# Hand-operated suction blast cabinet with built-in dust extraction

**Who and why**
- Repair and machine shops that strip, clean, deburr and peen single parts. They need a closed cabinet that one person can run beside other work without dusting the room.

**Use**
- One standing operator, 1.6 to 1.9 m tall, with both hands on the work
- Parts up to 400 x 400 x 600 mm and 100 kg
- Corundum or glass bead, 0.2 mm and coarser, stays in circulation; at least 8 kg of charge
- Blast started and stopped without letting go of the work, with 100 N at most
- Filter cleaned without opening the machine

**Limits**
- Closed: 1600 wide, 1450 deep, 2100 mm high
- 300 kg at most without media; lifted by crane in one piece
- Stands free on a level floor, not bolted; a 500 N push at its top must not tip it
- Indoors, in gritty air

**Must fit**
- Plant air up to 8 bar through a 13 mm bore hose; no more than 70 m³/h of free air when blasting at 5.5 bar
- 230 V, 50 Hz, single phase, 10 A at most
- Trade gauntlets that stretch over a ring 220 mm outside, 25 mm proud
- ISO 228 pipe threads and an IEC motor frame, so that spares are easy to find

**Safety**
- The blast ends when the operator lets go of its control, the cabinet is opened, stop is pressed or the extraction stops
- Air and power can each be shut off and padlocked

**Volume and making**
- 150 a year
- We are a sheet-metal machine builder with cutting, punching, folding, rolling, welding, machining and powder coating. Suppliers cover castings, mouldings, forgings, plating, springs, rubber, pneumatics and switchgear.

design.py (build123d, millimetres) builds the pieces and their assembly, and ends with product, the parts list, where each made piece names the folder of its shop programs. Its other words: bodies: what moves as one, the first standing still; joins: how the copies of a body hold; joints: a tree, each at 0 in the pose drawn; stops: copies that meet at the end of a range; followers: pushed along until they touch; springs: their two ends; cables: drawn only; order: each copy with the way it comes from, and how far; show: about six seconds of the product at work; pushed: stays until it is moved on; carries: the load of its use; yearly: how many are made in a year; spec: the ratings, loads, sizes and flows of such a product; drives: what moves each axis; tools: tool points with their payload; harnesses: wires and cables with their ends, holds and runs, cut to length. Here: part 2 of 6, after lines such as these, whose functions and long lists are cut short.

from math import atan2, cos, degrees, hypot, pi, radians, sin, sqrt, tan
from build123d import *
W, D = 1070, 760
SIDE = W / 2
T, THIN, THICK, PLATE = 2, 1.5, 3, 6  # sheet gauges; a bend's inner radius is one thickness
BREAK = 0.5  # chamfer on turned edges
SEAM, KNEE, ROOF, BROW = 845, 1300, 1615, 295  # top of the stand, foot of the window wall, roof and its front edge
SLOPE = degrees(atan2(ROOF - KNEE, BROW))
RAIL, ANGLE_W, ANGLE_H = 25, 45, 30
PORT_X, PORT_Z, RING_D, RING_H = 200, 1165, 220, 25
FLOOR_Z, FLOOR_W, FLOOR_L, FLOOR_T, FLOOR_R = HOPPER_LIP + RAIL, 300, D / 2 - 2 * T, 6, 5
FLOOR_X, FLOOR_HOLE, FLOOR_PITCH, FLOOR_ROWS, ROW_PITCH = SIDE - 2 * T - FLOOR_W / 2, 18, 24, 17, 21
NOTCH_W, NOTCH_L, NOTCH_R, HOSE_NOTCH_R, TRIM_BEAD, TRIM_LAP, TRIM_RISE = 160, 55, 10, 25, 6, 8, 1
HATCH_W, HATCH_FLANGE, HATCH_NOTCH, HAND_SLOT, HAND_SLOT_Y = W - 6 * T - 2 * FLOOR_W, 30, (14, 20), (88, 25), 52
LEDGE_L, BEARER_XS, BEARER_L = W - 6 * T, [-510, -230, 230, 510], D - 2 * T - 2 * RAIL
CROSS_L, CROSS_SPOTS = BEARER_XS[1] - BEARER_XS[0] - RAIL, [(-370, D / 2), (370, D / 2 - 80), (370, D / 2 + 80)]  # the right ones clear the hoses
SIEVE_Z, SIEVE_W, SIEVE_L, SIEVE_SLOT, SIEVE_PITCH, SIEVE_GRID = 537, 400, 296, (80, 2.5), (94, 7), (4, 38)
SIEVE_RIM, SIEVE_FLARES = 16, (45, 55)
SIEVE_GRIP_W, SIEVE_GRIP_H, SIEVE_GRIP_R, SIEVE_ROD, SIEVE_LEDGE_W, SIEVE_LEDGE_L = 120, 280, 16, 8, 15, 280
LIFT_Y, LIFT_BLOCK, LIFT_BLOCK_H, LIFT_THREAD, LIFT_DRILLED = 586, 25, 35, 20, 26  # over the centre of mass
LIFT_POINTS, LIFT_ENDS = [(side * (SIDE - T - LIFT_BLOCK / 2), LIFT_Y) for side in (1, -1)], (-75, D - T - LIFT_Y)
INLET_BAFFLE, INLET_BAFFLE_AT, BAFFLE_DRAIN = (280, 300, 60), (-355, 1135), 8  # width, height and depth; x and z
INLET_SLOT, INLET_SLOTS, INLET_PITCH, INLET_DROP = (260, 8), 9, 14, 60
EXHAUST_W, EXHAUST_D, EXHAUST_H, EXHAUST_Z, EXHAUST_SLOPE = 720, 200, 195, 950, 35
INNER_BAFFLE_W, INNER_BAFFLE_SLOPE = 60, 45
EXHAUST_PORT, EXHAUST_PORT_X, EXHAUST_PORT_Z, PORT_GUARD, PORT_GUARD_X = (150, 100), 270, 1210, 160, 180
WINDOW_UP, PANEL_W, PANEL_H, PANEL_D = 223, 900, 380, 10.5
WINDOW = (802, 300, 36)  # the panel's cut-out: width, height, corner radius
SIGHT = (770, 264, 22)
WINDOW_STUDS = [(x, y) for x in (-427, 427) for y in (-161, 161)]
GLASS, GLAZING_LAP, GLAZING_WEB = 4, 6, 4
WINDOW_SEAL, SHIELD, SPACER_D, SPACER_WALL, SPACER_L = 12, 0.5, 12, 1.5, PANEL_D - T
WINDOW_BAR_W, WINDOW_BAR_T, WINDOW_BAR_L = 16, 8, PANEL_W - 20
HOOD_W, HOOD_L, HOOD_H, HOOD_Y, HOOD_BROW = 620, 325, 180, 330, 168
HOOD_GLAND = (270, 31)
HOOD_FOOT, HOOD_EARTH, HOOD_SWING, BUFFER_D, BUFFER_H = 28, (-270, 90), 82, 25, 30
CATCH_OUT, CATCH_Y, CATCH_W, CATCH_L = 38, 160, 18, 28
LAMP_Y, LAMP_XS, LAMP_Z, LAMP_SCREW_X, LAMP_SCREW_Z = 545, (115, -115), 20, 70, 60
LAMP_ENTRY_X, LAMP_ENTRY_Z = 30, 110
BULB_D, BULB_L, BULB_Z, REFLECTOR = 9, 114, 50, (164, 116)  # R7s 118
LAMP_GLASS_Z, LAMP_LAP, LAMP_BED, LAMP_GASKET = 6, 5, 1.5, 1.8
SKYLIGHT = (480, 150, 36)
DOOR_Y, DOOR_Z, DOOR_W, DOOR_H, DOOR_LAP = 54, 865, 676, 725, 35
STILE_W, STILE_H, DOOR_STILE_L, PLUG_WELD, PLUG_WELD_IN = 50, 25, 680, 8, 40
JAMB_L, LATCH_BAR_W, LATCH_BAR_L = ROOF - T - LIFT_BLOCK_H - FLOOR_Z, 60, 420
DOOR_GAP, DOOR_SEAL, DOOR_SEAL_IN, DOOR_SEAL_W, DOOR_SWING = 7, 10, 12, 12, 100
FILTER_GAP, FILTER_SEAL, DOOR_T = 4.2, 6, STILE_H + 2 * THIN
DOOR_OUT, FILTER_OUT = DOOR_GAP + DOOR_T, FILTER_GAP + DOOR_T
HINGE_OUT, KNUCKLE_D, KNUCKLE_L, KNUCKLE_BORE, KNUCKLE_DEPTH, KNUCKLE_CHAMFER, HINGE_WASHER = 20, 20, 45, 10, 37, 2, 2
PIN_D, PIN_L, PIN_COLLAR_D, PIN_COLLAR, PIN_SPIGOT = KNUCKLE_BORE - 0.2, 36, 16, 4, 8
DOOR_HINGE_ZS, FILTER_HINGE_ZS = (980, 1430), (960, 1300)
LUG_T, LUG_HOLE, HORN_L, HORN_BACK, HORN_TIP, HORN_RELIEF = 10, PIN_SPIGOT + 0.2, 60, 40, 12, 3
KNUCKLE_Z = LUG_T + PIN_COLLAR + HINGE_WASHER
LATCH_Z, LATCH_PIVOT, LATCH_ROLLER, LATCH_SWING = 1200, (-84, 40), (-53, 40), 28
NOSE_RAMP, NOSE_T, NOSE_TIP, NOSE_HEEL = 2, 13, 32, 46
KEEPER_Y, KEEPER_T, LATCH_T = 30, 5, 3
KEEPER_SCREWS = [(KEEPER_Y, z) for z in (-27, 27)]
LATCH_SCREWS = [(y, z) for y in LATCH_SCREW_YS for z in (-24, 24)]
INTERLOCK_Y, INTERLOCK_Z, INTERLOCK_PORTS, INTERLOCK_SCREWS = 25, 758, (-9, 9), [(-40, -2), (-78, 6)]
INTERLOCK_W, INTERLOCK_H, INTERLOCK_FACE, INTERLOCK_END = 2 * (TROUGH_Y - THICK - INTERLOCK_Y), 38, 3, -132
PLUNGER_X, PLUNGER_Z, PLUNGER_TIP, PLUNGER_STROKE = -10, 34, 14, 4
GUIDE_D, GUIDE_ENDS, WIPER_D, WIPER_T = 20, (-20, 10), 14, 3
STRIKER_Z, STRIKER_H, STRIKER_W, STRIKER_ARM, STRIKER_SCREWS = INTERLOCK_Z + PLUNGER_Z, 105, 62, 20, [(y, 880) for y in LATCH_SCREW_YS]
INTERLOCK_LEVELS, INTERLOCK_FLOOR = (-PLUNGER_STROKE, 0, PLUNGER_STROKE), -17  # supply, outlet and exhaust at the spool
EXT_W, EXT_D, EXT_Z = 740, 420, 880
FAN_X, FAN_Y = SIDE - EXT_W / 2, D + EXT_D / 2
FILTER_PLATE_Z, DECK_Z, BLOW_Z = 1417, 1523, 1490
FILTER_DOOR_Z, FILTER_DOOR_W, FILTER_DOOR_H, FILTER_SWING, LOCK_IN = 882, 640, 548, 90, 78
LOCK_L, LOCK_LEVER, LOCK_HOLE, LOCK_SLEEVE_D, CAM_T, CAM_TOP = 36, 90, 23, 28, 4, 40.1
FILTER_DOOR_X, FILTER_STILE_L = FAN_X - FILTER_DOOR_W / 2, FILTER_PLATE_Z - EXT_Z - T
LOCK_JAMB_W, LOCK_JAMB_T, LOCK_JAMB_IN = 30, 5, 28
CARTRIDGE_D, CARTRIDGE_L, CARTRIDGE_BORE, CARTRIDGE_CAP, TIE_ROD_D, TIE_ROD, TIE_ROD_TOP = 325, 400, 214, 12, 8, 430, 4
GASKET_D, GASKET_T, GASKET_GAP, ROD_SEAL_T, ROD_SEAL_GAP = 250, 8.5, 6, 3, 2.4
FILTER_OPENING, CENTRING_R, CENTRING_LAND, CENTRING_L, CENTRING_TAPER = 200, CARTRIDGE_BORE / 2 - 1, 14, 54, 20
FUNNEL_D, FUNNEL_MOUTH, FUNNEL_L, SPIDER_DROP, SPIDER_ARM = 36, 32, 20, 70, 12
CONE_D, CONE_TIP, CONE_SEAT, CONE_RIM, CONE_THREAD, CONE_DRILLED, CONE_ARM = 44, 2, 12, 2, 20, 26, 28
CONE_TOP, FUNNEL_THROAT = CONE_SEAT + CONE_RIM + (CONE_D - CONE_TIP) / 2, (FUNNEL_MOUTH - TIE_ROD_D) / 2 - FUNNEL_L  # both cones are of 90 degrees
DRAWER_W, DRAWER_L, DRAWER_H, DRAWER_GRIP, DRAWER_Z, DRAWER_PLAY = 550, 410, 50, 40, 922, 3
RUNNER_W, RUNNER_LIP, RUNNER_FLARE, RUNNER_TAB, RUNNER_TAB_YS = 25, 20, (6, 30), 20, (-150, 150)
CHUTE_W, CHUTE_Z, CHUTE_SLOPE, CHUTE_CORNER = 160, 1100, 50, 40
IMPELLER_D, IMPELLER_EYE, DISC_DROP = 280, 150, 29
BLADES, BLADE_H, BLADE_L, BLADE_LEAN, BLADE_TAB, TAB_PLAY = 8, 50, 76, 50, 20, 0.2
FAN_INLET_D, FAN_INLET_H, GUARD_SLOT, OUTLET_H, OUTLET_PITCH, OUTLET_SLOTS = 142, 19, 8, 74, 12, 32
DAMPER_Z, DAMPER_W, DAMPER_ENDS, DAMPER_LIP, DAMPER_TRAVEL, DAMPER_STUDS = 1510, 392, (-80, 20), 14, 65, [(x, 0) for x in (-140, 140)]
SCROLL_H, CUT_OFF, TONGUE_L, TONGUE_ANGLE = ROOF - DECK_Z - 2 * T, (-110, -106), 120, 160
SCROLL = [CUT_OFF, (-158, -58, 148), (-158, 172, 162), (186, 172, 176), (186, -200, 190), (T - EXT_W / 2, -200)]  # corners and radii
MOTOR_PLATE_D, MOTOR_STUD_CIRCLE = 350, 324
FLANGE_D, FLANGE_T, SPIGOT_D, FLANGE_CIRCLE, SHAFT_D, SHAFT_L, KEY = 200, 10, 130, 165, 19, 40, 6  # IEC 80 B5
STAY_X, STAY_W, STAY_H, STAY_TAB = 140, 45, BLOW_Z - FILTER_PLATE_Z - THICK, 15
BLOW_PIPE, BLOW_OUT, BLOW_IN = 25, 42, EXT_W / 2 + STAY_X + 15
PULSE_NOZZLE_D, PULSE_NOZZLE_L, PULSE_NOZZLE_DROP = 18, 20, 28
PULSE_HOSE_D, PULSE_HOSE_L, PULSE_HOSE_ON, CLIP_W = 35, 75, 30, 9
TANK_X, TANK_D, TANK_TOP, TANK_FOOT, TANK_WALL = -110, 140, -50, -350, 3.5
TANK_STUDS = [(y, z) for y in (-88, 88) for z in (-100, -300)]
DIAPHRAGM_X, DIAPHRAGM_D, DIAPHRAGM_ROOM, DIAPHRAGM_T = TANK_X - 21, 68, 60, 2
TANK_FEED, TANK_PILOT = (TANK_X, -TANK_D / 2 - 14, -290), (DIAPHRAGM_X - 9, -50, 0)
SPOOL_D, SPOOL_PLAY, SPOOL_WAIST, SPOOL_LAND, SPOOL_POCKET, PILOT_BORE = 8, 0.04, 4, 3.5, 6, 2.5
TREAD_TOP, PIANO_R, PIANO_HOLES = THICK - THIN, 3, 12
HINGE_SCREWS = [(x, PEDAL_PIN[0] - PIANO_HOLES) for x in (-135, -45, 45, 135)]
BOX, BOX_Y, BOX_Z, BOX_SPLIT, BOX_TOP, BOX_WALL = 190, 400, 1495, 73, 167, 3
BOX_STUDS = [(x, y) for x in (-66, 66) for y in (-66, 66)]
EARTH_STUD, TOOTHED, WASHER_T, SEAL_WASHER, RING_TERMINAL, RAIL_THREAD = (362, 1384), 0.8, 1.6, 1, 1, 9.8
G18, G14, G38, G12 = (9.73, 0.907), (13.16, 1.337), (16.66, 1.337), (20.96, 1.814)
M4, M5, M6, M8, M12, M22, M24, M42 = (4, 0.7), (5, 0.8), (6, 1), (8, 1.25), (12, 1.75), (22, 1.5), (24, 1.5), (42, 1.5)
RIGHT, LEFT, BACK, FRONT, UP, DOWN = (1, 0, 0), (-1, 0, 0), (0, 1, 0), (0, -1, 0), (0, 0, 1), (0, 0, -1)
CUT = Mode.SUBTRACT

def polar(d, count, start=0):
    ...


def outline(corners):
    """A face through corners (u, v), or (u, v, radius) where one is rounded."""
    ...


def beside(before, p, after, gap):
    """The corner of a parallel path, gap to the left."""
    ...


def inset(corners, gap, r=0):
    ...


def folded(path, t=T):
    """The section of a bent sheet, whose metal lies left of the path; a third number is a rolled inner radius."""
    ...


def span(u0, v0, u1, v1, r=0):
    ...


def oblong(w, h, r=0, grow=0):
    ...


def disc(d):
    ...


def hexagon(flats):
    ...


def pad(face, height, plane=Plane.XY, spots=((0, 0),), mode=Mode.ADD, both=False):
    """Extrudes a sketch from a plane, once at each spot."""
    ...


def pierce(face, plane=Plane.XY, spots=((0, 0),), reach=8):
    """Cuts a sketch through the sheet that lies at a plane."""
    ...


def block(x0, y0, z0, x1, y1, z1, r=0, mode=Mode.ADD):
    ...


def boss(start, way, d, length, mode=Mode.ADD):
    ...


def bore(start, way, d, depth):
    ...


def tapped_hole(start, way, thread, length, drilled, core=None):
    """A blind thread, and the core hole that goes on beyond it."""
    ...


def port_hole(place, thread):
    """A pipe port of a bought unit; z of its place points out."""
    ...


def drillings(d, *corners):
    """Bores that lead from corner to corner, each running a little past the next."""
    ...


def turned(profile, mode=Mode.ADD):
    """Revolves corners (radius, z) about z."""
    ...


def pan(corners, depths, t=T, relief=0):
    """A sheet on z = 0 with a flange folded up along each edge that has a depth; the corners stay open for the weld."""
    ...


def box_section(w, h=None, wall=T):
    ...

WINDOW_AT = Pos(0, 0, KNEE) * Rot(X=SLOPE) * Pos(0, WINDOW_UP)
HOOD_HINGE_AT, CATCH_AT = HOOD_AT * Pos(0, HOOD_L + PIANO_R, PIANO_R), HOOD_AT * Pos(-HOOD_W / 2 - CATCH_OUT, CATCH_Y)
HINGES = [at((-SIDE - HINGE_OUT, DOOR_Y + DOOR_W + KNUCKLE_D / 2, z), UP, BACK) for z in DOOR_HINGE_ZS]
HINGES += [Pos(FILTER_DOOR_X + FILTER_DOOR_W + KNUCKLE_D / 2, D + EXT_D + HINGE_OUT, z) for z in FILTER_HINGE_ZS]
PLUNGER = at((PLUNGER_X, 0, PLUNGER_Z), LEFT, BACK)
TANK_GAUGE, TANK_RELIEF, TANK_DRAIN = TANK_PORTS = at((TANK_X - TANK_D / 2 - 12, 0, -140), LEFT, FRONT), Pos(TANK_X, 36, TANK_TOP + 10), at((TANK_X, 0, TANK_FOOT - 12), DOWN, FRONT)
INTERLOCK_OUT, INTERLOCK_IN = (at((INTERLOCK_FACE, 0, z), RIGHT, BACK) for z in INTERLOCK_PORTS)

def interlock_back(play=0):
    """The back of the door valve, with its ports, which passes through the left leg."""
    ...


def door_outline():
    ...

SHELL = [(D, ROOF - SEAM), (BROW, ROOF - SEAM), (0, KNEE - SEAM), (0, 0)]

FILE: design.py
def make_front_shell():
    window, roof = Plane(Pos(0, 0, -SEAM) * WINDOW_AT), Plane.XY.offset(ROOF - SEAM)
    with BuildPart() as p:
        pad(folded(SHELL), SIDE, Plane.YZ, both=True)
        pierce(disc(RING_D - 2 * T), Plane.XZ, [(x, PORT_Z - SEAM) for x in (-PORT_X, PORT_X)])
        pierce(oblong(*SIGHT), window)
        pierce(disc(8), window, WINDOW_STUDS)
        pierce(oblong(*SKYLIGHT), roof, [(0, LAMP_Y)])
        pierce(disc(6), roof, [(CATCH_AT.position.X, CATCH_AT.position.Y)])
        pierce(disc(13.5), roof, LIFT_POINTS)
    return p.part


def side_wall():
    pad(outline([(D, 0), (D, ROOF - SEAM - T), *((*beside(*SHELL[k:k + 3], T), T) for k in (0, 1)), (T, 0)]), T)


def make_right_wall():
    with BuildPart() as p:
        side_wall()
        pierce(disc(5), Plane((0, -SEAM)), [EARTH_STUD, *((BOX_Y + y, BOX_Z + z) for y, z in BOX_STUDS)])
    return p.part


def make_left_wall():
    with BuildPart() as p:
        side_wall()
        pierce(outline(inset(door_outline(), DOOR_LAP, 10)), spots=[(DOOR_Y, DOOR_Z - SEAM)])
        pierce(disc(6.4), Plane((0, LATCH_Z - SEAM)), KEEPER_SCREWS)
    return p.part


def make_back_wall():
    with BuildPart() as p:
        block(T - SIDE, 0, 0, SIDE - T, ROOF - T - SEAM, T)
        with BuildSketch(Plane((0, -INLET_DROP - SEAM))), Locations(INLET_BAFFLE_AT):  # air inlet
            with GridLocations(0, INLET_PITCH, 1, INLET_SLOTS):
                SlotOverall(*INLET_SLOT)
        extrude(amount=T, mode=CUT)
        pierce(oblong(*EXHAUST_PORT, 10), spots=[(FAN_X + side * EXHAUST_PORT_X, EXHAUST_PORT_Z - SEAM) for side in (1, -1)])  # either side of the cartridge
    return p.part


def make_baffle():  # keeps ricochets from the air inlet and sends the fresh air up; grit leaves by the gap at its foot
    width, height, depth = INLET_BAFFLE
    with BuildPart() as p:
        pan(span(-width / 2, -height / 2, width / 2, height / 2), [depth - BAFFLE_DRAIN, depth, 0, depth])
    return p.part


def exhaust_section(gap=0):
    """From a gap off the back wall down the baffle's roof and front to its mouth."""
    return [(-gap, EXHAUST_H + (EXHAUST_D - gap) * tan(radians(EXHAUST_SLOPE))), (-EXHAUST_D, EXHAUST_H, T), (-EXHAUST_D, 0)]


def make_exhaust_baffle():  # 600 m3/h rise in it at 1.2 m/s, and at 0.6 m/s when damped to half: corundum over 0.14 or 0.08 falls back through the floor
    with BuildPart() as p:
        pad(folded(exhaust_section(T * sin(radians(EXHAUST_SLOPE)))), EXHAUST_W, Plane.YZ)
    return p.part


def make_inner_baffle():  # rises from the sill of the exhaust ports, and hides them from all that flies in under the outer baffle
    with BuildPart() as p:
        block(0, -INNER_BAFFLE_W, -T, EXHAUST_W, 0, 0)
    return p.part


def make_baffle_cheek():
    with BuildPart() as p:
        pad(outline([(0, 0), *exhaust_section()]), -T, Plane.YZ)
    return p.part


def make_port_guard():  # keeps the stream from an exhaust port off the cartridge's pleats
    with BuildPart() as p:
        block(-T / 2, 0, -PORT_GUARD / 2, T / 2, PORT_GUARD, PORT_GUARD / 2)
    return p.part


def make_ledge():  # its top stays bare, so that the floor and the work on it are earthed
    with BuildPart() as p:
        pad(box_section(RAIL), LEDGE_L / 2, Plane.YZ, both=True)
    return p.part


def make_bearer():  # its top stays bare likewise
    with BuildPart() as p:
        pad(box_section(RAIL), BEARER_L / 2, Plane.XZ, both=True)
    return p.part


def make_cross_bearer():  # carries the side panels at their middle joint; its top stays bare likewise
    with BuildPart() as p:
        pad(box_section(RAIL), CROSS_L / 2, Plane.YZ, both=True)
    return p.part


def floor_holes(width, centre, size, first=0):
    """Staggered rows from the first on, half open, that keep a web clear of edges and of a cut-out."""
    clear = FLOOR_PITCH - FLOOR_HOLE / 2
    most = int((width - 2 * clear) // FLOOR_PITCH) + 1
    rows = [((j - (FLOOR_ROWS - 1) / 2) * ROW_PITCH + FLOOR_L / 2, most - j % 2) for j in range(first, FLOOR_ROWS)]
    grid = [((i - (count - 1) / 2) * FLOOR_PITCH, y) for y, count in rows for i in range(count)]
    return [hole for hole in grid if any(abs(u - middle) > across / 2 + clear for u, middle, across in zip(hole, centre, size))]


# Cut-outs of the floor: centre and size; the hatch has no row of holes beside its bend
HOSE_CUT, JAMB_CUT, HAND_CUT = ((0, 0), (NOTCH_W, 2 * NOTCH_L)), ((-FLOOR_W / 2, FLOOR_L), (2 * RAIL, 2 * RAIL)), ((0, HAND_SLOT_Y), HAND_SLOT, 1)


def floor_panel(centre, size, r, first=0):
    with BuildPart() as p:
        block(-FLOOR_W / 2, 0, -FLOOR_T / 2, FLOOR_W / 2, FLOOR_L, FLOOR_T / 2, FLOOR_R)
        pierce(oblong(*size, r), spots=[centre])
        pierce(disc(FLOOR_HOLE), spots=floor_holes(FLOOR_W, centre, size, first))
    return p.part


def make_work_floor():  # notched for the hoses
    return floor_panel(*HOSE_CUT, HOSE_NOTCH_R, 4)  # unpunched beside the notch and over the cross bearer


def make_notch_trim():  # the hoses slide on its round back, clear of the punched edge; it is thicker above, where they bend over it
    notch, half = (*HOSE_CUT[1], HOSE_NOTCH_R), TRIM_BEAD + BREAK
    with BuildPart() as p:
        pad(oblong(*notch, TRIM_LAP) - oblong(*notch, -TRIM_BEAD), half, Plane.XY.offset(TRIM_RISE), both=True)
        fillet([edge for face in p.faces().filter_by(Axis.Z) for edge in face.inner_wires()[0].edges()], TRIM_BEAD)
        pierce(oblong(*notch, 2 * TRIM_LAP) - oblong(*notch), reach=FLOOR_T / 2)
        split(bisect_by=Plane.ZX)
    return p.part


def make_left_floor():  # notched for the door jamb
    return floor_panel(*JAMB_CUT, NOTCH_R)


def make_floor_hatch():  # lifts out by its hand slot and lays the sieve open; its flange lies between the bearers
    half = HATCH_W / 2
    with BuildPart() as p:
        pad(folded([(FLOOR_L, FLOOR_T), (0, FLOOR_T), (0, FLOOR_T - HATCH_FLANGE)], FLOOR_T), half, Plane.YZ, both=True)
        fillet(p.edges().filter_by(Axis.Z).group_by(Axis.Y)[-1], FLOOR_R)
        pierce(oblong(2 * HATCH_NOTCH[0], 2 * HATCH_NOTCH[1], NOTCH_R), spots=[(-half, 0), (half, 0)], reach=HATCH_FLANGE)
        pierce(oblong(*HAND_SLOT, HAND_SLOT[1] / 2), spots=[(0, HAND_SLOT_Y)])
        pierce(disc(FLOOR_HOLE), spots=floor_holes(HATCH_W, *HAND_CUT))
    return p.part


def make_hatch_rib():  # as deep as the hatch's flange; stands on the web between two rows of holes
    half, y = HATCH_W / 2 - HATCH_NOTCH[0], (FLOOR_L - ROW_PITCH) / 2
    with BuildPart() as p:
        block(-half, y - FLOOR_T / 2, FLOOR_T - HATCH_FLANGE, half, y + FLOOR_T / 2, 0)
    return p.part


def make_sieve():  # lies in the hopper above the charge with its rims along the walls, and holds back what would block the gun
    with BuildPart() as p:
        for plane, half, along, flare in zip((Plane.XZ, Plane.YZ), (SIEVE_W / 2, SIEVE_L / 2), (SIEVE_L / 2, SIEVE_W / 2), SIEVE_FLARES):
            out, up = half + SIEVE_RIM * cos(radians(flare)), SIEVE_RIM * sin(radians(flare))
            pad(folded([(-out, up), (-half, 0), (half, 0), (out, up)]), along - THICK, plane, both=True)
        with BuildSketch():
            with GridLocations(*SIEVE_PITCH, *SIEVE_GRID):
                SlotOverall(*SIEVE_SLOT)
            with GridLocations(0, SIEVE_GRIP_W, 1, 2):
                Circle(SIEVE_ROD / 2 + 0.05)
        extrude(amount=T, mode=CUT)
    return p.part


def make_sieve_ledge():
    with BuildPart() as p:
        block(-SIEVE_LEDGE_W, -SIEVE_LEDGE_L / 2, -THICK, 0, SIEVE_LEDGE_L / 2, 0)
    return p.part


def make_sieve_handle():
    half = SIEVE_GRIP_W / 2
    with BuildPart() as p:
        with BuildLine(Plane.YZ) as way:
            FilletPolyline((-half, 0), (-half, SIEVE_GRIP_H), (half, SIEVE_GRIP_H), (half, 0), radius=SIEVE_GRIP_R)
        sweep(Pos(0, -half) * disc(SIEVE_ROD), way.line)
    return p.part


def make_lifting_block():  # a bar in the corner under the roof that reaches the back wall, for an eye bolt DIN 580 M12
    with BuildPart() as p:
        block(-LIFT_BLOCK / 2, LIFT_ENDS[0], -LIFT_BLOCK_H, LIFT_BLOCK / 2, LIFT_ENDS[1], 0)
        tapped_hole((0, 0, 0), DOWN, M12, LIFT_THREAD, LIFT_DRILLED)
    return p.part


def make_port_ring():
    with BuildPart() as p:
        pad(disc(RING_D) - disc(RING_D - 2 * T), RING_H)
    return p.part


# A gauntlet's sections: x, y, z, droop, half width, half height, depth of the creases
SLEEVE = [(0, 6, 0, 0, 106.5, 106.5, 0), (0, 55, -9, 10, 95, 93, 0.05), (-8, 120, -42, 28, 82, 78, 0.13), (-20, 185, -100, 42, 69, 60, 0.13),
          (-34, 245, -163, 40, 56, 44, 0.07), (-46, 305, -207, 25, 47, 32, 0), (-54, 360, -229, 12, 56, 24, 0), (-58, 415, -238, 5, 60, 21, 0)]
FINGERS = [(-37, 75, -7), (-12.5, 84, -2), (12.5, 78, 2), (37, 60, 8)]  # place across the hand, length, splay
RUBBER = 1.6


def hand(wall):
    """The solid of a right sleeve and hand, less a wall all round."""
    planes = [Plane(Pos(x, y, z) * Rot(X=-90 - droop)) for x, y, z, droop, *_ in SLEEVE]
    knuckles = planes[-1] = planes[-1].offset(-wall)
    rims = []
    for plane, (*_, a, b, crease) in zip(planes, SLEEVE):
        waves = [(t, 1 + crease * (0.7 * sin(5 * t + 1) + 0.5 * sin(7 * t))) for t in (2 * pi * k / 28 for k in range(28))]
        points = [plane.from_local_coords(((a * f - wall) * cos(t), (b * f - wall) * sin(t))) for t, f in waves]
        rims.append(Wire([Edge.make_spline(points, periodic=True, parameters=list(range(29)))]))
    digits = [(knuckles.location * Pos(x, 0, wall - 6) * Rot(Y=splay), length, 11.5) for x, length, splay in FINGERS]
    digits.append((planes[-2].location * Pos(-25, 0, -25) * Rot(Y=-48), 85, 13))
    with BuildPart() as p:
        add(Solid.make_loft(rims))
        for place, length, r in digits:
            tip = outline([(0, 0), (r - wall, 0), (r - wall, length - wall, r - wall), (0, length - wall)])
            revolve(tip.moved(place * Plane.XZ.location), Axis(place))
    return p.part


def make_right_gauntlet():
    out, inner = RING_D / 2, RING_D / 2 - T
    cuff = [(inner, 6), (inner, -RING_H), (out, -RING_H), (out, -3), (out + RUBBER, -3), (out + RUBBER, -RING_H - RUBBER, 2),
            (inner - RUBBER, -RING_H - RUBBER, 2), (inner - RUBBER, 0), (inner - 4.5, 6)]
    with BuildPart() as p:
        add(hand(0))
        add(hand(RUBBER), mode=CUT)
        revolve(outline(cuff), Axis.Y)
    return p.part


def make_left_gauntlet():
    with BuildPart() as p:
        mirror(make_right_gauntlet(), Plane.YZ)
    return p.part


def hose_clip(d):
    """A worm drive clip, drawn tight into rubber of that diameter."""
    r = d / 2 - 0.3
    with BuildPart() as p:
        pad(disc(2 * r + 1.6) - disc(2 * r), CLIP_W)
        pad(oblong(10, 12, 3), 11, Plane.YZ, [(r + 5.2, CLIP_W / 2)], both=True)
        pad(hexagon(7), -18, Plane.YZ, [(r + 6, CLIP_W / 2)])
    return p.part


# Window and lamp hood

def make_window_panel():
    with BuildPart() as p:
        pan(span(-PANEL_W / 2, -PANEL_H / 2, PANEL_W / 2, PANEL_H / 2), [PANEL_D] * 4)
        pierce(oblong(*WINDOW))
        pierce(disc(9), spots=WINDOW_STUDS)
    return p.part


def make_window_bar():  # keeps the panel from bowing off its seal between the corner nuts
    with BuildPart() as p:
        Box(WINDOW_BAR_L, WINDOW_BAR_W, WINDOW_BAR_T)
    return p.part


def make_window_seal():  # open-cell foam of about 5 kPa, squeezed by 29 %
    with BuildPart() as p:
        pad(oblong(*WINDOW, 18) - oblong(*WINDOW, 8), WINDOW_SEAL / 2, both=True)
    return p.part


def make_window_spacer():  # the nuts draw the panel down onto it
    return washer(SPACER_D - 2 * SPACER_WALL, SPACER_D, SPACER_L)


def glazing_rubber(opening):
    """An H section round an opening: the sheet in its outer groove, the pane in its inner one."""
    with BuildPart() as p:
        pad(oblong(*opening, GLAZING_LAP) - oblong(*opening, -GLAZING_WEB - GLAZING_LAP), GLASS + 0.5, both=True)
        fillet(p.edges().group_by(Axis.Z)[-1], 2)
        pierce(oblong(*opening, 2 * GLAZING_LAP) - oblong(*opening), reach=T / 2)
        pierce(oblong(*opening, -GLAZING_WEB), reach=GLASS / 2)
    return p.part


def pane(opening):
    with BuildPart() as p:
        pad(oblong(*opening, -GLAZING_WEB), GLASS / 2, both=True)
    return p.part


def make_window_shield():
    with BuildPart() as p:
        pad(oblong(*SIGHT, 15), SHIELD)
    return p.part


HOOD = [(HOOD_L, 0), (HOOD_L, HOOD_H), (HOOD_BROW, HOOD_H), (0, THIN * cos(radians(SLOPE)))]


def make_hood():
    back = Plane.XZ.offset(-HOOD_L)
    with BuildPart() as p:
        pad(folded(HOOD, THIN), HOOD_W / 2, Plane.YZ, both=True)
        pierce(oblong(80, 6, 3), back, [(100 * i, z) for i in range(-2, 3) for z in (32, 46, 132, 146, 160)])  # vents
        pierce(disc(5.5), back, lamp_screws())
        pierce(disc(5), back, [HOOD_EARTH])
        pierce(disc(5.4), back, hood_screws())
    return p.part


def hood_screws():
    return [(x, PIANO_R + PIANO_HOLES) for x, _ in HINGE_SCREWS]


def lamp_screws():
    return [(x + dx, LAMP_Z + LAMP_SCREW_Z) for x in LAMP_XS for dx in (-LAMP_SCREW_X, LAMP_SCREW_X)]


def hood_end():
    with BuildPart() as p:
        pad(folded([(-HOOD_FOOT, 0), (0, 0), (0, HOOD_H)], THIN), -HOOD_L, Plane.XZ.offset(-8))
        pad(outline(inset([(HOOD_L, -10), *HOOD[1:], (0, -10)], THIN, THIN)), 40, Plane.YZ, both=True, mode=Mode.INTERSECT)
    return p.part


def make_hood_right_end():
    with BuildPart() as p:
        add(hood_end())
        pierce(disc(16.2), Plane.YZ, [HOOD_GLAND])
    return p.part


def make_hood_left_end():  # its foot points outward, under the catch
    return hood_end()


def make_hood_catch():  # a turn button; once it is slackened and turned aside, the hood swings back past its centre and shows the bulbs
    half = CATCH_W / 2
    with BuildPart() as p:
        block(-half, -half, 0, CATCH_L, half, THICK, half)
        Hole(6.4 / 2)
    return p.part


def make_lamp():  # a floodlight with its terminal box and stirrup
    reach = HOOD_Y + HOOD_L - THIN - LAMP_Y
    with BuildPart() as p:
        pad(oblong(184, 136, 8), 22)
        loft([Plane.XY.offset(22) * oblong(176, 128), Plane.XY.offset(95) * oblong(130, 50)])
        block(-LAMP_ENTRY_X, -20, LAMP_ENTRY_Z - 15, LAMP_ENTRY_X, 20, LAMP_ENTRY_Z + 15, 4)
        boss((-92, 0, LAMP_SCREW_Z), RIGHT, 14, 184)
        pad(folded([(94, -12), (94, reach), (-94, reach), (-94, -12)]), 11, Plane.XY.offset(LAMP_SCREW_Z), both=True)
        pierce(disc(5.5), Plane.XZ.offset(-reach), [(x, LAMP_SCREW_Z) for x in (-LAMP_SCREW_X, LAMP_SCREW_X)])
        loft([oblong(*REFLECTOR), Plane.XY.offset(70) * oblong(126, 30)], mode=CUT)
        for side in (1, -1):
            boss((side * BULB_L / 2, 0, BULB_Z), (side, 0, 0), 14, 16)  # sprung contacts
        pad(oblong(*REFLECTOR), LAMP_GLASS_Z, mode=CUT)
        pad(oblong(*REFLECTOR, 0, LAMP_LAP + LAMP_BED), GLASS / 2 + LAMP_BED, Plane.XY.offset(LAMP_GLASS_Z), mode=CUT, both=True)
    return p.part


def make_lamp_bulb():
    with BuildPart() as p:
        pad(disc(BULB_D), BULB_L / 2, Plane.YZ, [(0, BULB_Z)], both=True)
    return p.part


def make_lamp_glass():
    with BuildPart() as p:
        pad(oblong(*REFLECTOR, 0, LAMP_LAP), GLASS / 2, Plane.XY.offset(LAMP_GLASS_Z), both=True)
    return p.part


def make_lamp_gasket():  # a channel round the glass, which the lamp's frame squeezes
    middle = Plane.XY.offset(LAMP_GLASS_Z)
    with BuildPart() as p:
        pad(oblong(*REFLECTOR, 0, LAMP_LAP + LAMP_GASKET) - oblong(*REFLECTOR), GLASS / 2 + LAMP_GASKET, middle, both=True)
        pad(oblong(*REFLECTOR, 0, LAMP_LAP), GLASS / 2, middle, mode=CUT, both=True)
    return p.part


# Doors

def door_tray(corners, hinge_ys):
    """The outer skin; plug welds tie its flange to the stile behind each knuckle."""
    pan(corners, [STILE_H + THIN] * len(corners), THIN, THIN / 2)
    pierce(disc(PLUG_WELD), Plane.YZ.offset(corners[1][0]), [(y + KNUCKLE_Z + KNUCKLE_L * k / 4, THIN + STILE_H / 2) for y in hinge_ys for k in (1, 3)], THIN)


def door_skin(corners):
    """The inner skin, with holes for the plug welds onto the stile."""
    width, height = corners[2][:2]
    pad(outline(inset(corners, 0, 3)), THIN)
    pierce(disc(PLUG_WELD), spots=[(width - PLUG_WELD_IN, height * k / 5) for k in (1, 2, 3, 4)])


def stile(length):
    """A tube along a hinged edge takes the twist of the hinges and their stops."""
    with BuildPart() as p:
        pad(box_section(STILE_W, STILE_H, THICK), length / 2, both=True)
    return p.part


def make_door_stile():
    return stile(DOOR_STILE_L)


def make_door_jamb():  # in the chamber's corner from ledge to lifting block; the hinge lugs reach round it
    with BuildPart() as p:
        pad(box_section(RAIL, wall=THICK), JAMB_L)
    return p.part


def make_filter_door_stile():
    return stile(FILTER_STILE_L)


def make_lock_jamb():  # stiffens the filter door's opening where the lock's cam pulls on it
    with BuildPart() as p:
        block(-LOCK_JAMB_T / 2, -LOCK_JAMB_W, 0, LOCK_JAMB_T / 2, 0, FILTER_STILE_L)
    return p.part


def door_seal(corners, t):  # extra-soft closed-cell sponge of about 12 kPa, squeezed by 30 %
    with BuildPart() as p:
        pad(outline(inset(corners, DOOR_SEAL_IN, 6)) - outline(inset(corners, DOOR_SEAL_IN + DOOR_SEAL_W, 6)), t)
    return p.part


def door_screws():
    """The screws of latch and striker, in the door's frame."""
    return [(y - DOOR_Y, z - DOOR_Z) for y, z in [*((y, LATCH_Z + z) for y, z in LATCH_SCREWS), *STRIKER_SCREWS]]


def make_door_tray():
    with BuildPart() as p:
        door_tray(door_outline(), [z - DOOR_Z for z in DOOR_HINGE_ZS])
        pierce(disc(5.5), spots=door_screws())
    return p.part


def make_latch_bar():  # inside the door's front edge, tapped M5 for latch and striker
    edge = 2 * THIN
    with BuildPart() as p:
        block(edge, edge, 0, edge + LATCH_BAR_W, edge + LATCH_BAR_L, PLATE)
        pierce(disc(M5[0]), spots=door_screws())
    return p.part


def make_door_skin():
    with BuildPart() as p:
        door_skin(door_outline())
    return p.part


def make_door_seal():
    return door_seal(door_outline(), DOOR_SEAL)


def make_door_liner():
    with BuildPart() as p:
        pad(outline(inset(door_outline(), DOOR_SEAL_IN + DOOR_SEAL_W + 1, 6)), THICK)
    return p.part


def filter_door_outline():
    return span(0, 0, FILTER_DOOR_W, FILTER_DOOR_H)


def make_filter_door_tray():
    with BuildPart() as p:
        door_tray(filter_door_outline(), [z - FILTER_DOOR_Z for z in FILTER_HINGE_ZS])
        pierce(disc(22.5) & oblong(20.2, 30), spots=[(LOCK_IN, FILTER_DOOR_H / 2)])
    return p.part


def make_filter_door_skin():
    with BuildPart() as p:
        door_skin(filter_door_outline())
        pierce(disc(LOCK_HOLE), spots=[(LOCK_IN, FILTER_DOOR_H / 2)])
    return p.part


def make_lock_sleeve():  # stands between the door's skins, and takes the pull of the lock's nut
    return washer(LOCK_HOLE, LOCK_SLEEVE_D, STILE_H)


def make_filter_door_seal():
    return door_seal(filter_door_outline(), FILTER_SEAL)


def hinge_lug(swing, out, heel):
    """Its foot runs on through the corners of its heel; its horn stops the open door beside the inner web of the stile."""
    a, skin, eye = radians(swing), out - HINGE_OUT, KNUCKLE_D / 2 - 1
    horn = [(0, HORN_BACK, 6), (2 * HORN_TIP, HORN_BACK, 20), (HORN_L, skin + HORN_TIP, 4), (HORN_L, skin, 1), (HORN_L - HORN_TIP, skin, 1),
            (HORN_L - HORN_TIP - HORN_RELIEF, skin + HORN_RELIEF, 3), (eye, skin + HORN_RELIEF, 3)]  # along the open door, out from its pin
    with BuildPart() as p:
        pad(outline([(-eye, -HINGE_OUT), *heel, *((q * sin(a) - s * cos(a), s * sin(a) + q * cos(a), r) for s, q, r in horn), (-eye, eye * tan(a / 2), eye)]), LUG_T)
        Hole(LUG_HOLE / 2)
    return p.part


def make_hinge_lug():  # its heel reaches round the chamber's corner
    corner, toe = D - HINGES[0].position.Y, -HINGE_OUT - T - RAIL
    return hinge_lug(DOOR_SWING, DOOR_OUT, [(corner, -HINGE_OUT), (corner, toe), (corner + 14, toe, 4)])


def make_filter_door_lug():
    return hinge_lug(FILTER_SWING, FILTER_OUT, [(SIDE - T - HINGES[2].position.X, -HINGE_OUT)])


def pin_profile():
    """Radius and height from the tip down to the collar."""
    r, seat = PIN_D / 2, LUG_T + PIN_COLLAR
    return [(r - 1.5, seat + PIN_L), (r, seat + PIN_L - 4), (r, seat), (PIN_COLLAR_D / 2, seat)]


def make_hinge_pin():
    r = PIN_SPIGOT / 2
    with BuildPart() as p:
        turned([(0, LUG_T + PIN_COLLAR + PIN_L), *pin_profile(), (PIN_COLLAR_D / 2, LUG_T), (r, LUG_T), (r, BREAK), (r - BREAK, 0), (0, 0)])
    return p.part


def make_hinge_washer():
    return washer(KNUCKLE_BORE + 0.5, 18, HINGE_WASHER)


def make_hinge_knuckle():  # blind, to keep grit out
    with BuildPart() as p:
        pad(disc(KNUCKLE_D), KNUCKLE_L)
        chamfer(p.edges().sort_by(Axis.Z)[-1], KNUCKLE_CHAMFER)
        chamfer(p.edges().sort_by(Axis.Z)[0], BREAK)
        bore((0, 0, 0), UP, KNUCKLE_BORE, KNUCKLE_DEPTH)
    return p.part


def make_latch_keeper():
    with BuildPart() as p:
        pad(oblong(32, 72, 6), -KEEPER_T, Plane.YZ, [(KEEPER_Y, 0)])
        pad(oblong(34, 32, 5), -61, Plane.YZ, [(KEEPER_Y + 1, 0)])
        block(-62, 24, -11.5, -28, 50, 11.5, mode=CUT)
        boss((*LATCH_ROLLER, -12), UP, 12, 24)
        pierce(disc(5.5), Plane.YZ, KEEPER_SCREWS)
    return p.part


def make_latch_body():
    with BuildPart() as p:
        pad(outline([(-DOOR_OUT, 64), (-DOOR_OUT, 110), (-50, 110, 8), (-96, 60, 12), (-96, 20, 8), (-64, 20), (-64, 56, 6)]), 16, both=True)
        block(-100, 27, -11.2, -DOOR_OUT, 120, 11.2, mode=CUT)
        pad(outline([(-75, 76), (-67, 76), (-67, 85), (-76.5, 80.2)]), 12, both=True)  # the sprung handle rests on this web
        pad(oblong(48, 62, 6), -LATCH_T, Plane.YZ.offset(-DOOR_OUT), [(87, 0)])
        boss((*LATCH_PIVOT, -12), UP, 6, 24)
        pierce(disc(5.5), Plane.YZ.offset(-DOOR_OUT), LATCH_SCREWS)
    return p.part


def make_latch_handle():  # its hook draws the door in on a ramp, and lies behind the keeper's roller in line with the pivot; its spring is left out
    hook = LATCH_ROLLER[0] + 6
    nose = [(hook + NOSE_RAMP, NOSE_TIP, BREAK), (hook + NOSE_T, NOSE_HEEL, 1)]  # its lead-in rides over the roller as the door shuts
    with BuildPart() as p:
        pad(outline([(-92, 32, 7), (-76, 32, 7), (-66, 50, 3), (hook, 50, 3), (hook, 39), *nose, (hook + 7, 59, 6), (-70, 62, 10), (-80, 90, 20),
                     (-80, 190, 4), (-90, 190, 4)]), 11, both=True)
        bore((*LATCH_PIVOT, -12), UP, 6.1, 24)
    return p.part


def make_door_striker():  # its bolt is set to press the door valve's plunger home with the door latched
    half, stem = STRIKER_ARM / 2, DOOR_Y + 2
    front, back = INTERLOCK_Y - half, stem + STRIKER_W
    with BuildPart() as p:
        pad(outline([(front, -half, half), (back, -half, 6), (back, STRIKER_H, 6), (stem, STRIKER_H, 6), (stem, half, 12), (front, half, half)]), -THICK, Plane.YZ)
        pierce(disc(5.5), Plane.YZ, [(y, z - STRIKER_Z) for y, z in STRIKER_SCREWS])
        pierce(disc(6.6), Plane.YZ, [(INTERLOCK_Y, 0)])
    return p.part


def make_door_valve():  # it vents the pilot line after 1.25 of the door's travel and cuts the supply after 2.75, within the seal's squeeze of 3
    half, (back, mouth), spool_axis = INTERLOCK_W / 2, GUIDE_ENDS, Plane(PLUNGER)
    supply, outlet, exhaust = (PLUNGER_X - level for level in INTERLOCK_LEVELS)
    with BuildPart() as p:
        pad(oblong(82, INTERLOCK_H, 3), half, Plane.XZ, [(-49, 0)], both=True)
        boss((-90, 0, 0), LEFT, 24, 14)
        boss((INTERLOCK_END, 0, 0), RIGHT, 19, 28)  # silencer
        bore((-58, -half, 0), BACK, 18, 12)
        pierce(disc(4.5), Plane.XZ, INTERLOCK_SCREWS, half)
        pad(interlock_back(), PLUNGER_X - mouth - INTERLOCK_FACE, Plane.YZ.offset(INTERLOCK_FACE))
        pad(disc(GUIDE_D - 4), back, spool_axis)
        pad(disc(SPOOL_D + SPOOL_PLAY), mouth - INTERLOCK_FLOOR, spool_axis.offset(INTERLOCK_FLOOR), mode=CUT)
        pad(disc(WIPER_D), -WIPER_T, spool_axis.offset(mouth), mode=CUT)
        bore((PLUNGER_X - INTERLOCK_FLOOR - 1.2, 0, PLUNGER_Z), DOWN, 1.5, GUIDE_D / 2)  # vent of the spring's room
        for place, x, y in ((INTERLOCK_IN, supply, -7), (INTERLOCK_OUT, outlet, 7)):  # passages
            z = place.position.Z
            port_hole(place, G18)
            drillings(3, (-4, 0, z), (x, y, z))
            drillings(PILOT_BORE, (x, y, z), (x, y, PLUNGER_Z), (x, 0, PLUNGER_Z))
        drillings(PILOT_BORE, (exhaust, 0, PLUNGER_Z), (exhaust, 0, 14))
        drillings(4, (exhaust, 0, 14), (-76, 0, 14))
        drillings(3, (-76, 0, 14), (-84, 0, 12), (-95, 0, 0))
        bore((INTERLOCK_END + 2, 0, 0), RIGHT, 14, 38)
        pierce(disc(2.5), Plane.YZ.offset(INTERLOCK_END), polar(9, 6), 2)
    return p.part

def spool(tip, low, high):
    """A plunger whose waist joins the ports at two levels, with a pocket for its spring below."""
    r, waist, foot, lap = SPOOL_D / 2, SPOOL_WAIST / 2, 2 * low - high - SPOOL_LAND, 0.6 * PILOT_BORE
    with BuildPart() as p:
        turned([(0, foot), (r, foot), (r, low - lap), (waist, low - lap), (waist, high + lap), (r, high + lap), (r, tip, r), (0, tip)])
        bore((0, 0, foot), UP, SPOOL_POCKET, high - low)
    return p.part


def spool_spring(floor, low):
    return coil(SPOOL_POCKET - 0.5, 0.6, low - SPOOL_LAND - floor)


def make_lock_body():
    with BuildPart() as p:
        pad(disc(22), LOCK_L)
        pad(oblong(20, 30), LOCK_L, mode=Mode.INTERSECT)
        turned([(0, 0), (14, 0), (14, -5, 3), (0, -5)])
        Hole(12.1 / 2)
    return p.part


def make_lock_handle():
    with BuildPart() as p:
        boss((0, 0, -5.1), UP, 12, LOCK_L + 5.2)
        boss((0, 0, -5.1), DOWN, 20, 6)
        boss((0, 0, -11), DOWN, 16, 18)
        block(-9, -LOCK_LEVER, -40, 9, 10, -29, 6)
        block(-4, -4, LOCK_L, 4, 4, CAM_TOP - 0.2)
        bore((0, 0, CAM_TOP - 0.1), DOWN, 5, 14)
    return p.part


def make_lock_cam():  # the ramps on its tip draw the door onto the seal
    grip, seat = FILTER_OUT + T, CAM_TOP - CAM_T
    with BuildPart() as p:
        pad(outline([(10, seat), (-17, seat), (-21, grip), (-40, grip), (-40, 38), (-22, 38), (-18, CAM_TOP), (10, CAM_TOP)]), 10, Plane.XZ, both=True)
        for side in (1, -1):
            pad(outline([(2 * side, grip), (10 * side, grip), (10 * side, grip + 2.8)]), -22, Plane.YZ.offset(-18), mode=CUT)
        block(-4.05, -4.05, 30, 4.05, 4.05, 45, mode=CUT)
    return p.part


# Extractor

def make_extractor_shell():
    half, left = EXT_W / 2, Plane.YZ.offset(-EXT_W / 2).shift_origin((-EXT_W / 2, 0, -EXT_Z))
    keeper = outline(span(0, FILTER_DOOR_H / 2 - 20, LOCK_IN - 24, FILTER_DOOR_H / 2 + 20, 6))  # the tongue that the lock's cam turns behind
    with BuildPart() as p:
        pad(folded([(half, -EXT_D / 2), (half, EXT_D / 2), (-half, EXT_D / 2), (-half, -EXT_D / 2)]), ROOF - EXT_Z)
        pierce(outline(inset(filter_door_outline(), DOOR_LAP, 10)) - keeper, Plane.XZ.offset(-EXT_D / 2), [(FILTER_DOOR_X - FAN_X, FILTER_DOOR_Z - EXT_Z)])
        with BuildSketch(left), Locations((0, (DECK_Z + ROOF) / 2)):  # fan outlet
            with GridLocations(OUTLET_PITCH, 0, OUTLET_SLOTS, 1):
                SlotOverall(OUTLET_H, GUARD_SLOT, rotation=90)
        extrude(amount=T, mode=CUT)
        pierce(disc(BLOW_PIPE + 0.2), left, [(0, BLOW_Z)])
        pierce(disc(6), left, [(y, BLOW_Z + z) for y, z in TANK_STUDS])
        pierce(disc(8), left, [(y, DAMPER_Z + z) for y, z in DAMPER_STUDS])
    return p.part


def make_damper():  # slides up over the fan's outlet, to suit the draught to fine media
    (low, high), pipe = DAMPER_ENDS, BLOW_PIPE / 2 + 7
    with BuildPart() as p:
        pad(folded([(low, 0), (high, 0), (high, DAMPER_LIP)]), DAMPER_W / 2, Plane.YZ, both=True)
        pierce(oblong(9, DAMPER_TRAVEL + M8[0], 4.5), Plane((0, -DAMPER_TRAVEL / 2)), DAMPER_STUDS)
        pierce(outline(span(-pipe, low - pipe, pipe, BLOW_Z - DAMPER_Z + pipe, pipe)))
    return p.part


def extractor_deck(t=T):
    x, y = EXT_W / 2 - T, EXT_D / 2
    pad(outline([(-x, -y), (x, -y), (x, y - T, T), (-x, y - T, T)]), t)


def make_extractor_bottom():  # its slots space the runners, and are welded shut from below
    with BuildPart() as p:
        extractor_deck()
        pierce(oblong(T + TAB_PLAY, RUNNER_TAB + TAB_PLAY), spots=[(side * (DRAWER_W / 2 - RUNNER_W + T / 2), y) for side in (1, -1) for y in RUNNER_TAB_YS])
    return p.part


def make_extractor_top():  # the scroll is welded under it, and braces the motor's seat
    with BuildPart() as p:
        extractor_deck()
        Hole(IMPELLER_D / 2 + 6)
        pierce(disc(6), spots=polar(MOTOR_STUD_CIRCLE, 6, 30))
    return p.part


def make_filter_plate():  # its slots put the blow pipe's stays in line with the cartridge, and are welded shut
    with BuildPart() as p:
        extractor_deck(THICK)
        Hole(FILTER_OPENING / 2)
        pierce(oblong(THICK + TAB_PLAY, STAY_TAB + TAB_PLAY), spots=polar(2 * STAY_X, 2))
    return p.part


def make_centring_lug():  # slips over the rim of the filter plate's opening and is welded on top; its taper leads the cartridge's bore, and its arm carries the pulse cone
    rim, tip, heel = FILTER_OPENING / 2 - TAB_PLAY, CENTRING_R - CENTRING_TAPER, GASKET_D / 2
    hub, low = (FUNNEL_D + TAB_PLAY) / 2, CONE_SEAT - CONE_ARM
    with BuildPart() as p:
        pad(outline([(heel, THICK), (rim, THICK), (rim, -TAB_PLAY), (CENTRING_R, -TAB_PLAY), (CENTRING_R, -CENTRING_LAND, 10), (tip, -CENTRING_L, 2),
                     (tip - 5, -CENTRING_L, 2), (tip - 5, low, 6), (hub, low), (hub, CONE_SEAT, 1), (heel, CONE_SEAT, 3)]), THICK / 2, Plane.XZ, both=True)
    return p.part


def make_pulse_cone():  # its point spreads the pulse over the cartridge's bore; the funnel below leads the tie rod into its thread
    hub, rim = FUNNEL_D / 2, CONE_D / 2
    with BuildPart() as p:
        turned([(0, FUNNEL_THROAT), (M8[0] / 2, FUNNEL_THROAT), (FUNNEL_MOUTH / 2, -FUNNEL_L), (hub - BREAK, -FUNNEL_L), (hub, BREAK - FUNNEL_L), (hub, CONE_SEAT),
                (rim, CONE_SEAT), (rim, CONE_SEAT + CONE_RIM), (CONE_TIP / 2, CONE_TOP), (0, CONE_TOP)])
        tapped_hole((0, 0, FUNNEL_THROAT), UP, M8, CONE_THREAD, CONE_DRILLED)
    return p.part


def make_rod_spider():  # keeps the tie rod in the middle of the cartridge
    with BuildPart() as p:
        pad(disc(2 * SPIDER_ARM), PLATE)
        for angle in (0, 120, 240):
            pad(outline(span(0, -SPIDER_ARM / 2, CENTRING_R, SPIDER_ARM / 2, SPIDER_ARM / 2)), PLATE, Plane(Rot(Z=angle)))
        Hole(M8[0] / 2)
    return p.part


def make_fan_deck():  # its slots keep fingers from the impeller
    with BuildPart() as p:
        extractor_deck()
        for y in range(-55, 56, 11):
            pierce(oblong(round(2 * sqrt((FAN_INLET_D / 2 - 7) ** 2 - y ** 2)) + GUARD_SLOT, GUARD_SLOT, GUARD_SLOT / 2), spots=[(0, y)])
    return p.part


def make_fan_inlet():
    with BuildPart() as p:
        pad(disc(FAN_INLET_D) - disc(FAN_INLET_D - 2 * T), FAN_INLET_H)
    return p.part


def make_scroll():  # the fan turns clockwise as seen from above, which tightens its hub bolt
    with BuildPart() as p:
        pad(folded(SCROLL), SCROLL_H)
    return p.part


def make_scroll_tongue():  # behind it the air spreads over the whole grille
    with BuildPart() as p:
        block(0, 0, 0, TONGUE_L, T, SCROLL_H)
    return p.part


def make_drawer_runner():  # the ends of its lip are cut free and flared, to lead the drawer in
    top, half, lip, (out, along) = DRAWER_Z - EXT_Z - T, DRAWER_L / 2, DRAWER_PLAY, RUNNER_FLARE
    with BuildPart() as p:
        pad(folded([(lip, top + RUNNER_LIP), (lip, top), (-RUNNER_W, top), (-RUNNER_W, 0)]), half, Plane.XZ, both=True)
        for side in (1, -1):
            block(lip - 2 * T, side * (half - along - 4 * T), top - T, lip + 2 * T, side * half, top + RUNNER_LIP, mode=CUT)
        pad(folded([(lip + out, half), (lip, half - along), (lip, along - half), (lip + out, -half)]), RUNNER_LIP - 2 * T, Plane.XY.offset(top + 2 * T))
        pad(oblong(T, RUNNER_TAB), -T, spots=[(T / 2 - RUNNER_W, y) for y in RUNNER_TAB_YS])
    return p.part


def chute(way):
    """A plate that falls from a side wall; its lower rear corner clears the drawer's grip."""
    length = EXT_D - T
    pad(outline([(way * x, y) for x, y in ((0, 0), (CHUTE_W, 0), (CHUTE_W, length - CHUTE_CORNER), (CHUTE_W - CHUTE_CORNER, length), (0, length))]), -T)


def make_right_chute():  # sheds the dust into the drawer; notched for the stile
    length, notch = EXT_D - T, round(STILE_W / cos(radians(CHUTE_SLOPE)))
    with BuildPart() as p:
        chute(-1)
        block(-notch, length - STILE_H - 0.5, -T, 5, length + 5, 0, 2, CUT)
    return p.part


def make_left_chute():  # notched for the lock jamb
    length, jamb = EXT_D - T, FILTER_DOOR_X + LOCK_JAMB_IN - LOCK_JAMB_T / 2 - (SIDE - EXT_W + T)
    with BuildPart() as p:
        chute(1)
        block(round(jamb / cos(radians(CHUTE_SLOPE))) - 4, length - LOCK_JAMB_W - 0.5, -T, CHUTE_W + 5, length + 5, 0, 2, CUT)
    return p.part


def make_dust_drawer():
    half = DRAWER_L / 2
    with BuildPart() as p:
        pad(folded([(-half, DRAWER_H), (-half, 0), (half, 0), (half, DRAWER_H + DRAWER_GRIP)], THIN), DRAWER_W / 2, Plane.YZ, both=True)
        pierce(oblong(100, 24, 12), Plane.XZ.offset(-half), [(0, DRAWER_H + 15)])
    return p.part


def make_drawer_side():  # fills the drawer's folds, and is seam welded dust-tight
    half = DRAWER_L / 2 - THIN
    with BuildPart() as p:
        pad(outline([(-half, DRAWER_H), (-half, THIN, THIN), (half, THIN, THIN), (half, DRAWER_H)]), THIN / 2, Plane.YZ, both=True)
    return p.part


def make_blow_pipe():  # crosses the plenum, with its nozzle on the cartridge's axis
    with BuildPart() as p:
        pad(disc(BLOW_PIPE) - disc(BLOW_PIPE - 2 * T), BLOW_OUT + BLOW_IN, Plane.YZ.offset(-BLOW_OUT))
        bore((EXT_W / 2, 0, 0), DOWN, PULSE_NOZZLE_D + TAB_PLAY, BLOW_PIPE)
    return p.part


def make_pulse_nozzle():  # kicks with 160 N at 8 bar
    return washer(PULSE_NOZZLE_D - 2 * T, PULSE_NOZZLE_D, PULSE_NOZZLE_L)


def make_pipe_cap():
    return rod(BLOW_PIPE, THICK)


def make_pipe_stay():  # a saddle either side of the nozzle ties the blow pipe to the filter plate
    with BuildPart() as p:
        block(-STAY_W / 2, -STAY_H, -THICK / 2, STAY_W / 2, 0, THICK / 2)
        block(-STAY_TAB / 2, -STAY_H - THICK, -THICK / 2, STAY_TAB / 2, -STAY_H, THICK / 2)
        Hole(BLOW_PIPE / 2)
    return p.part


def make_pulse_hose():  # seals valve to blow pipe, and lets the two stand out of line
    return washer(BLOW_PIPE, PULSE_HOSE_D, PULSE_HOSE_L)


def make_pulse_tank():  # its air stands round the valve's seat, and passes to the blow pipe when the pilot room is vented
    r, room, seat, body = TANK_D / 2, DIAPHRAGM_X + 3, BLOW_PIPE + 1, 44
    tail, foot = 2 * PULSE_HOSE_ON - BLOW_OUT - PULSE_HOSE_L, TANK_STUDS[-1][0] + 13
    with BuildPart() as p:
        boss((TANK_X, 0, TANK_FOOT), UP, TANK_D, TANK_TOP - TANK_FOOT)
        fillet(p.edges().filter_by(GeomType.CIRCLE), 25)
        boss((TANK_X, 0, TANK_TOP), UP, 34, -TANK_TOP)
        boss((TANK_X + body / 2, 0, 0), LEFT, body, body)
        boss((tail, 0, 0), LEFT, BLOW_PIPE, tail - TANK_X)
        boss((room + 3, 0, 0), LEFT, DIAPHRAGM_D + 6, 25)
        boss(TANK_PILOT, BACK, 12, 20)
        boss(TANK_FEED, BACK, 12, 18)
        for place in TANK_PORTS:
            pad(disc(20), -22, Plane(place))
        for z in {z for _, z in TANK_STUDS}:
            block(-THICK, -foot, z - 13, 0, foot, z + 13)
            block(TANK_X + r / 3, -r, z - T, 0, r, z + T)
        pierce(disc(7), Plane.YZ, TANK_STUDS)
        revolve(Pos(TANK_X, 0) * Plane.XZ * outline([(0, TANK_FOOT + TANK_WALL), *((r - TANK_WALL, z, 25 - TANK_WALL) for z in (TANK_FOOT + TANK_WALL, TANK_TOP - TANK_WALL)),
                                                    (0, TANK_TOP - TANK_WALL)]), Axis((TANK_X, 0, 0), UP), mode=CUT)
        bore((TANK_X, 0, -seat / 2 - 1), DOWN, 24, 45)
        pad(disc(body - 6) - disc(seat), 35, Plane.YZ.offset(DIAPHRAGM_X), mode=CUT)
        pad(disc(DIAPHRAGM_ROOM) - disc(seat), room - DIAPHRAGM_X, Plane.YZ.offset(DIAPHRAGM_X), mode=CUT)
        bore((DIAPHRAGM_X, 0, 0), LEFT, DIAPHRAGM_D, DIAPHRAGM_T)
        bore((DIAPHRAGM_X, 0, 0), LEFT, DIAPHRAGM_ROOM, 14)
        bore((DIAPHRAGM_X, 0, 0), RIGHT, BLOW_PIPE - 2 * T, -DIAPHRAGM_X)
        bore(TANK_PILOT, BACK, 4, 25)
        bore(TANK_FEED, BACK, 4, 25)
        for place in TANK_PORTS:
            port_hole(place, G14)
            pad(disc(8), -25, Plane(place), mode=CUT)
    return p.part


def make_safety_valve():  # its spring and poppet are left out
    with BuildPart() as p:
        turned([(0, -9), (G14[0] / 2, -9), (G14[0] / 2, 0), (7.5, 0), (7.5, 32, 2), (2, 32), (2, 36), (5, 36), (5, 40), (0, 40)])
        pad(hexagon(17), 8)
        for plane in (Plane.XZ, Plane.YZ):
            pierce(disc(5), plane, [(0, 15)])
    return p.part


def make_pulse_diaphragm():  # a bleed hole fills the pilot room behind it, which holds it on its seat
    with BuildPart() as p:
        boss((DIAPHRAGM_X + 0.3, 0, 0), LEFT, DIAPHRAGM_D - 1, DIAPHRAGM_T + 0.3)
        pierce(disc(1), Plane.YZ.offset(DIAPHRAGM_X), [(0, 23)])
    return p.part


def make_cartridge():  # open at the top, shut below
    pleats = [c for pair in zip(polar(CARTRIDGE_D - 6, 60), polar(CARTRIDGE_D - 90, 60, 3)) for c in pair]
    with BuildPart() as p:
        boss((0, 0, -GASKET_GAP), DOWN, CARTRIDGE_D, CARTRIDGE_CAP)
        pad(outline(pleats), GASKET_GAP - CARTRIDGE_L, Plane.XY.offset(-GASKET_GAP))
        boss((0, 0, -CARTRIDGE_L), UP, CARTRIDGE_D, CARTRIDGE_CAP)
        bore((0, 0, 0), DOWN, CARTRIDGE_BORE, CARTRIDGE_L - 3)
        Hole(8.5 / 2)
    return p.part


def make_cartridge_gasket():  # sponge, which the tie rod draws against the filter plate
    return washer(CARTRIDGE_BORE + 6, GASKET_D, GASKET_T)


def make_tie_rod_seal():  # keeps dust from passing along the rod
    return washer(M8[0], 16, ROD_SEAL_T)


def make_motor_plate():
    with BuildPart() as p:
        pad(disc(MOTOR_PLATE_D), -PLATE)
        CounterSinkHole(SPIGOT_D / 2, SPIGOT_D / 2 + BREAK, counter_sink_angle=90)  # IEC 80 B5 bell
        pierce(disc(11), spots=polar(FLANGE_CIRCLE, 4, 45))
        pierce(disc(7), spots=polar(MOTOR_STUD_CIRCLE, 6, 30))
    return p.part
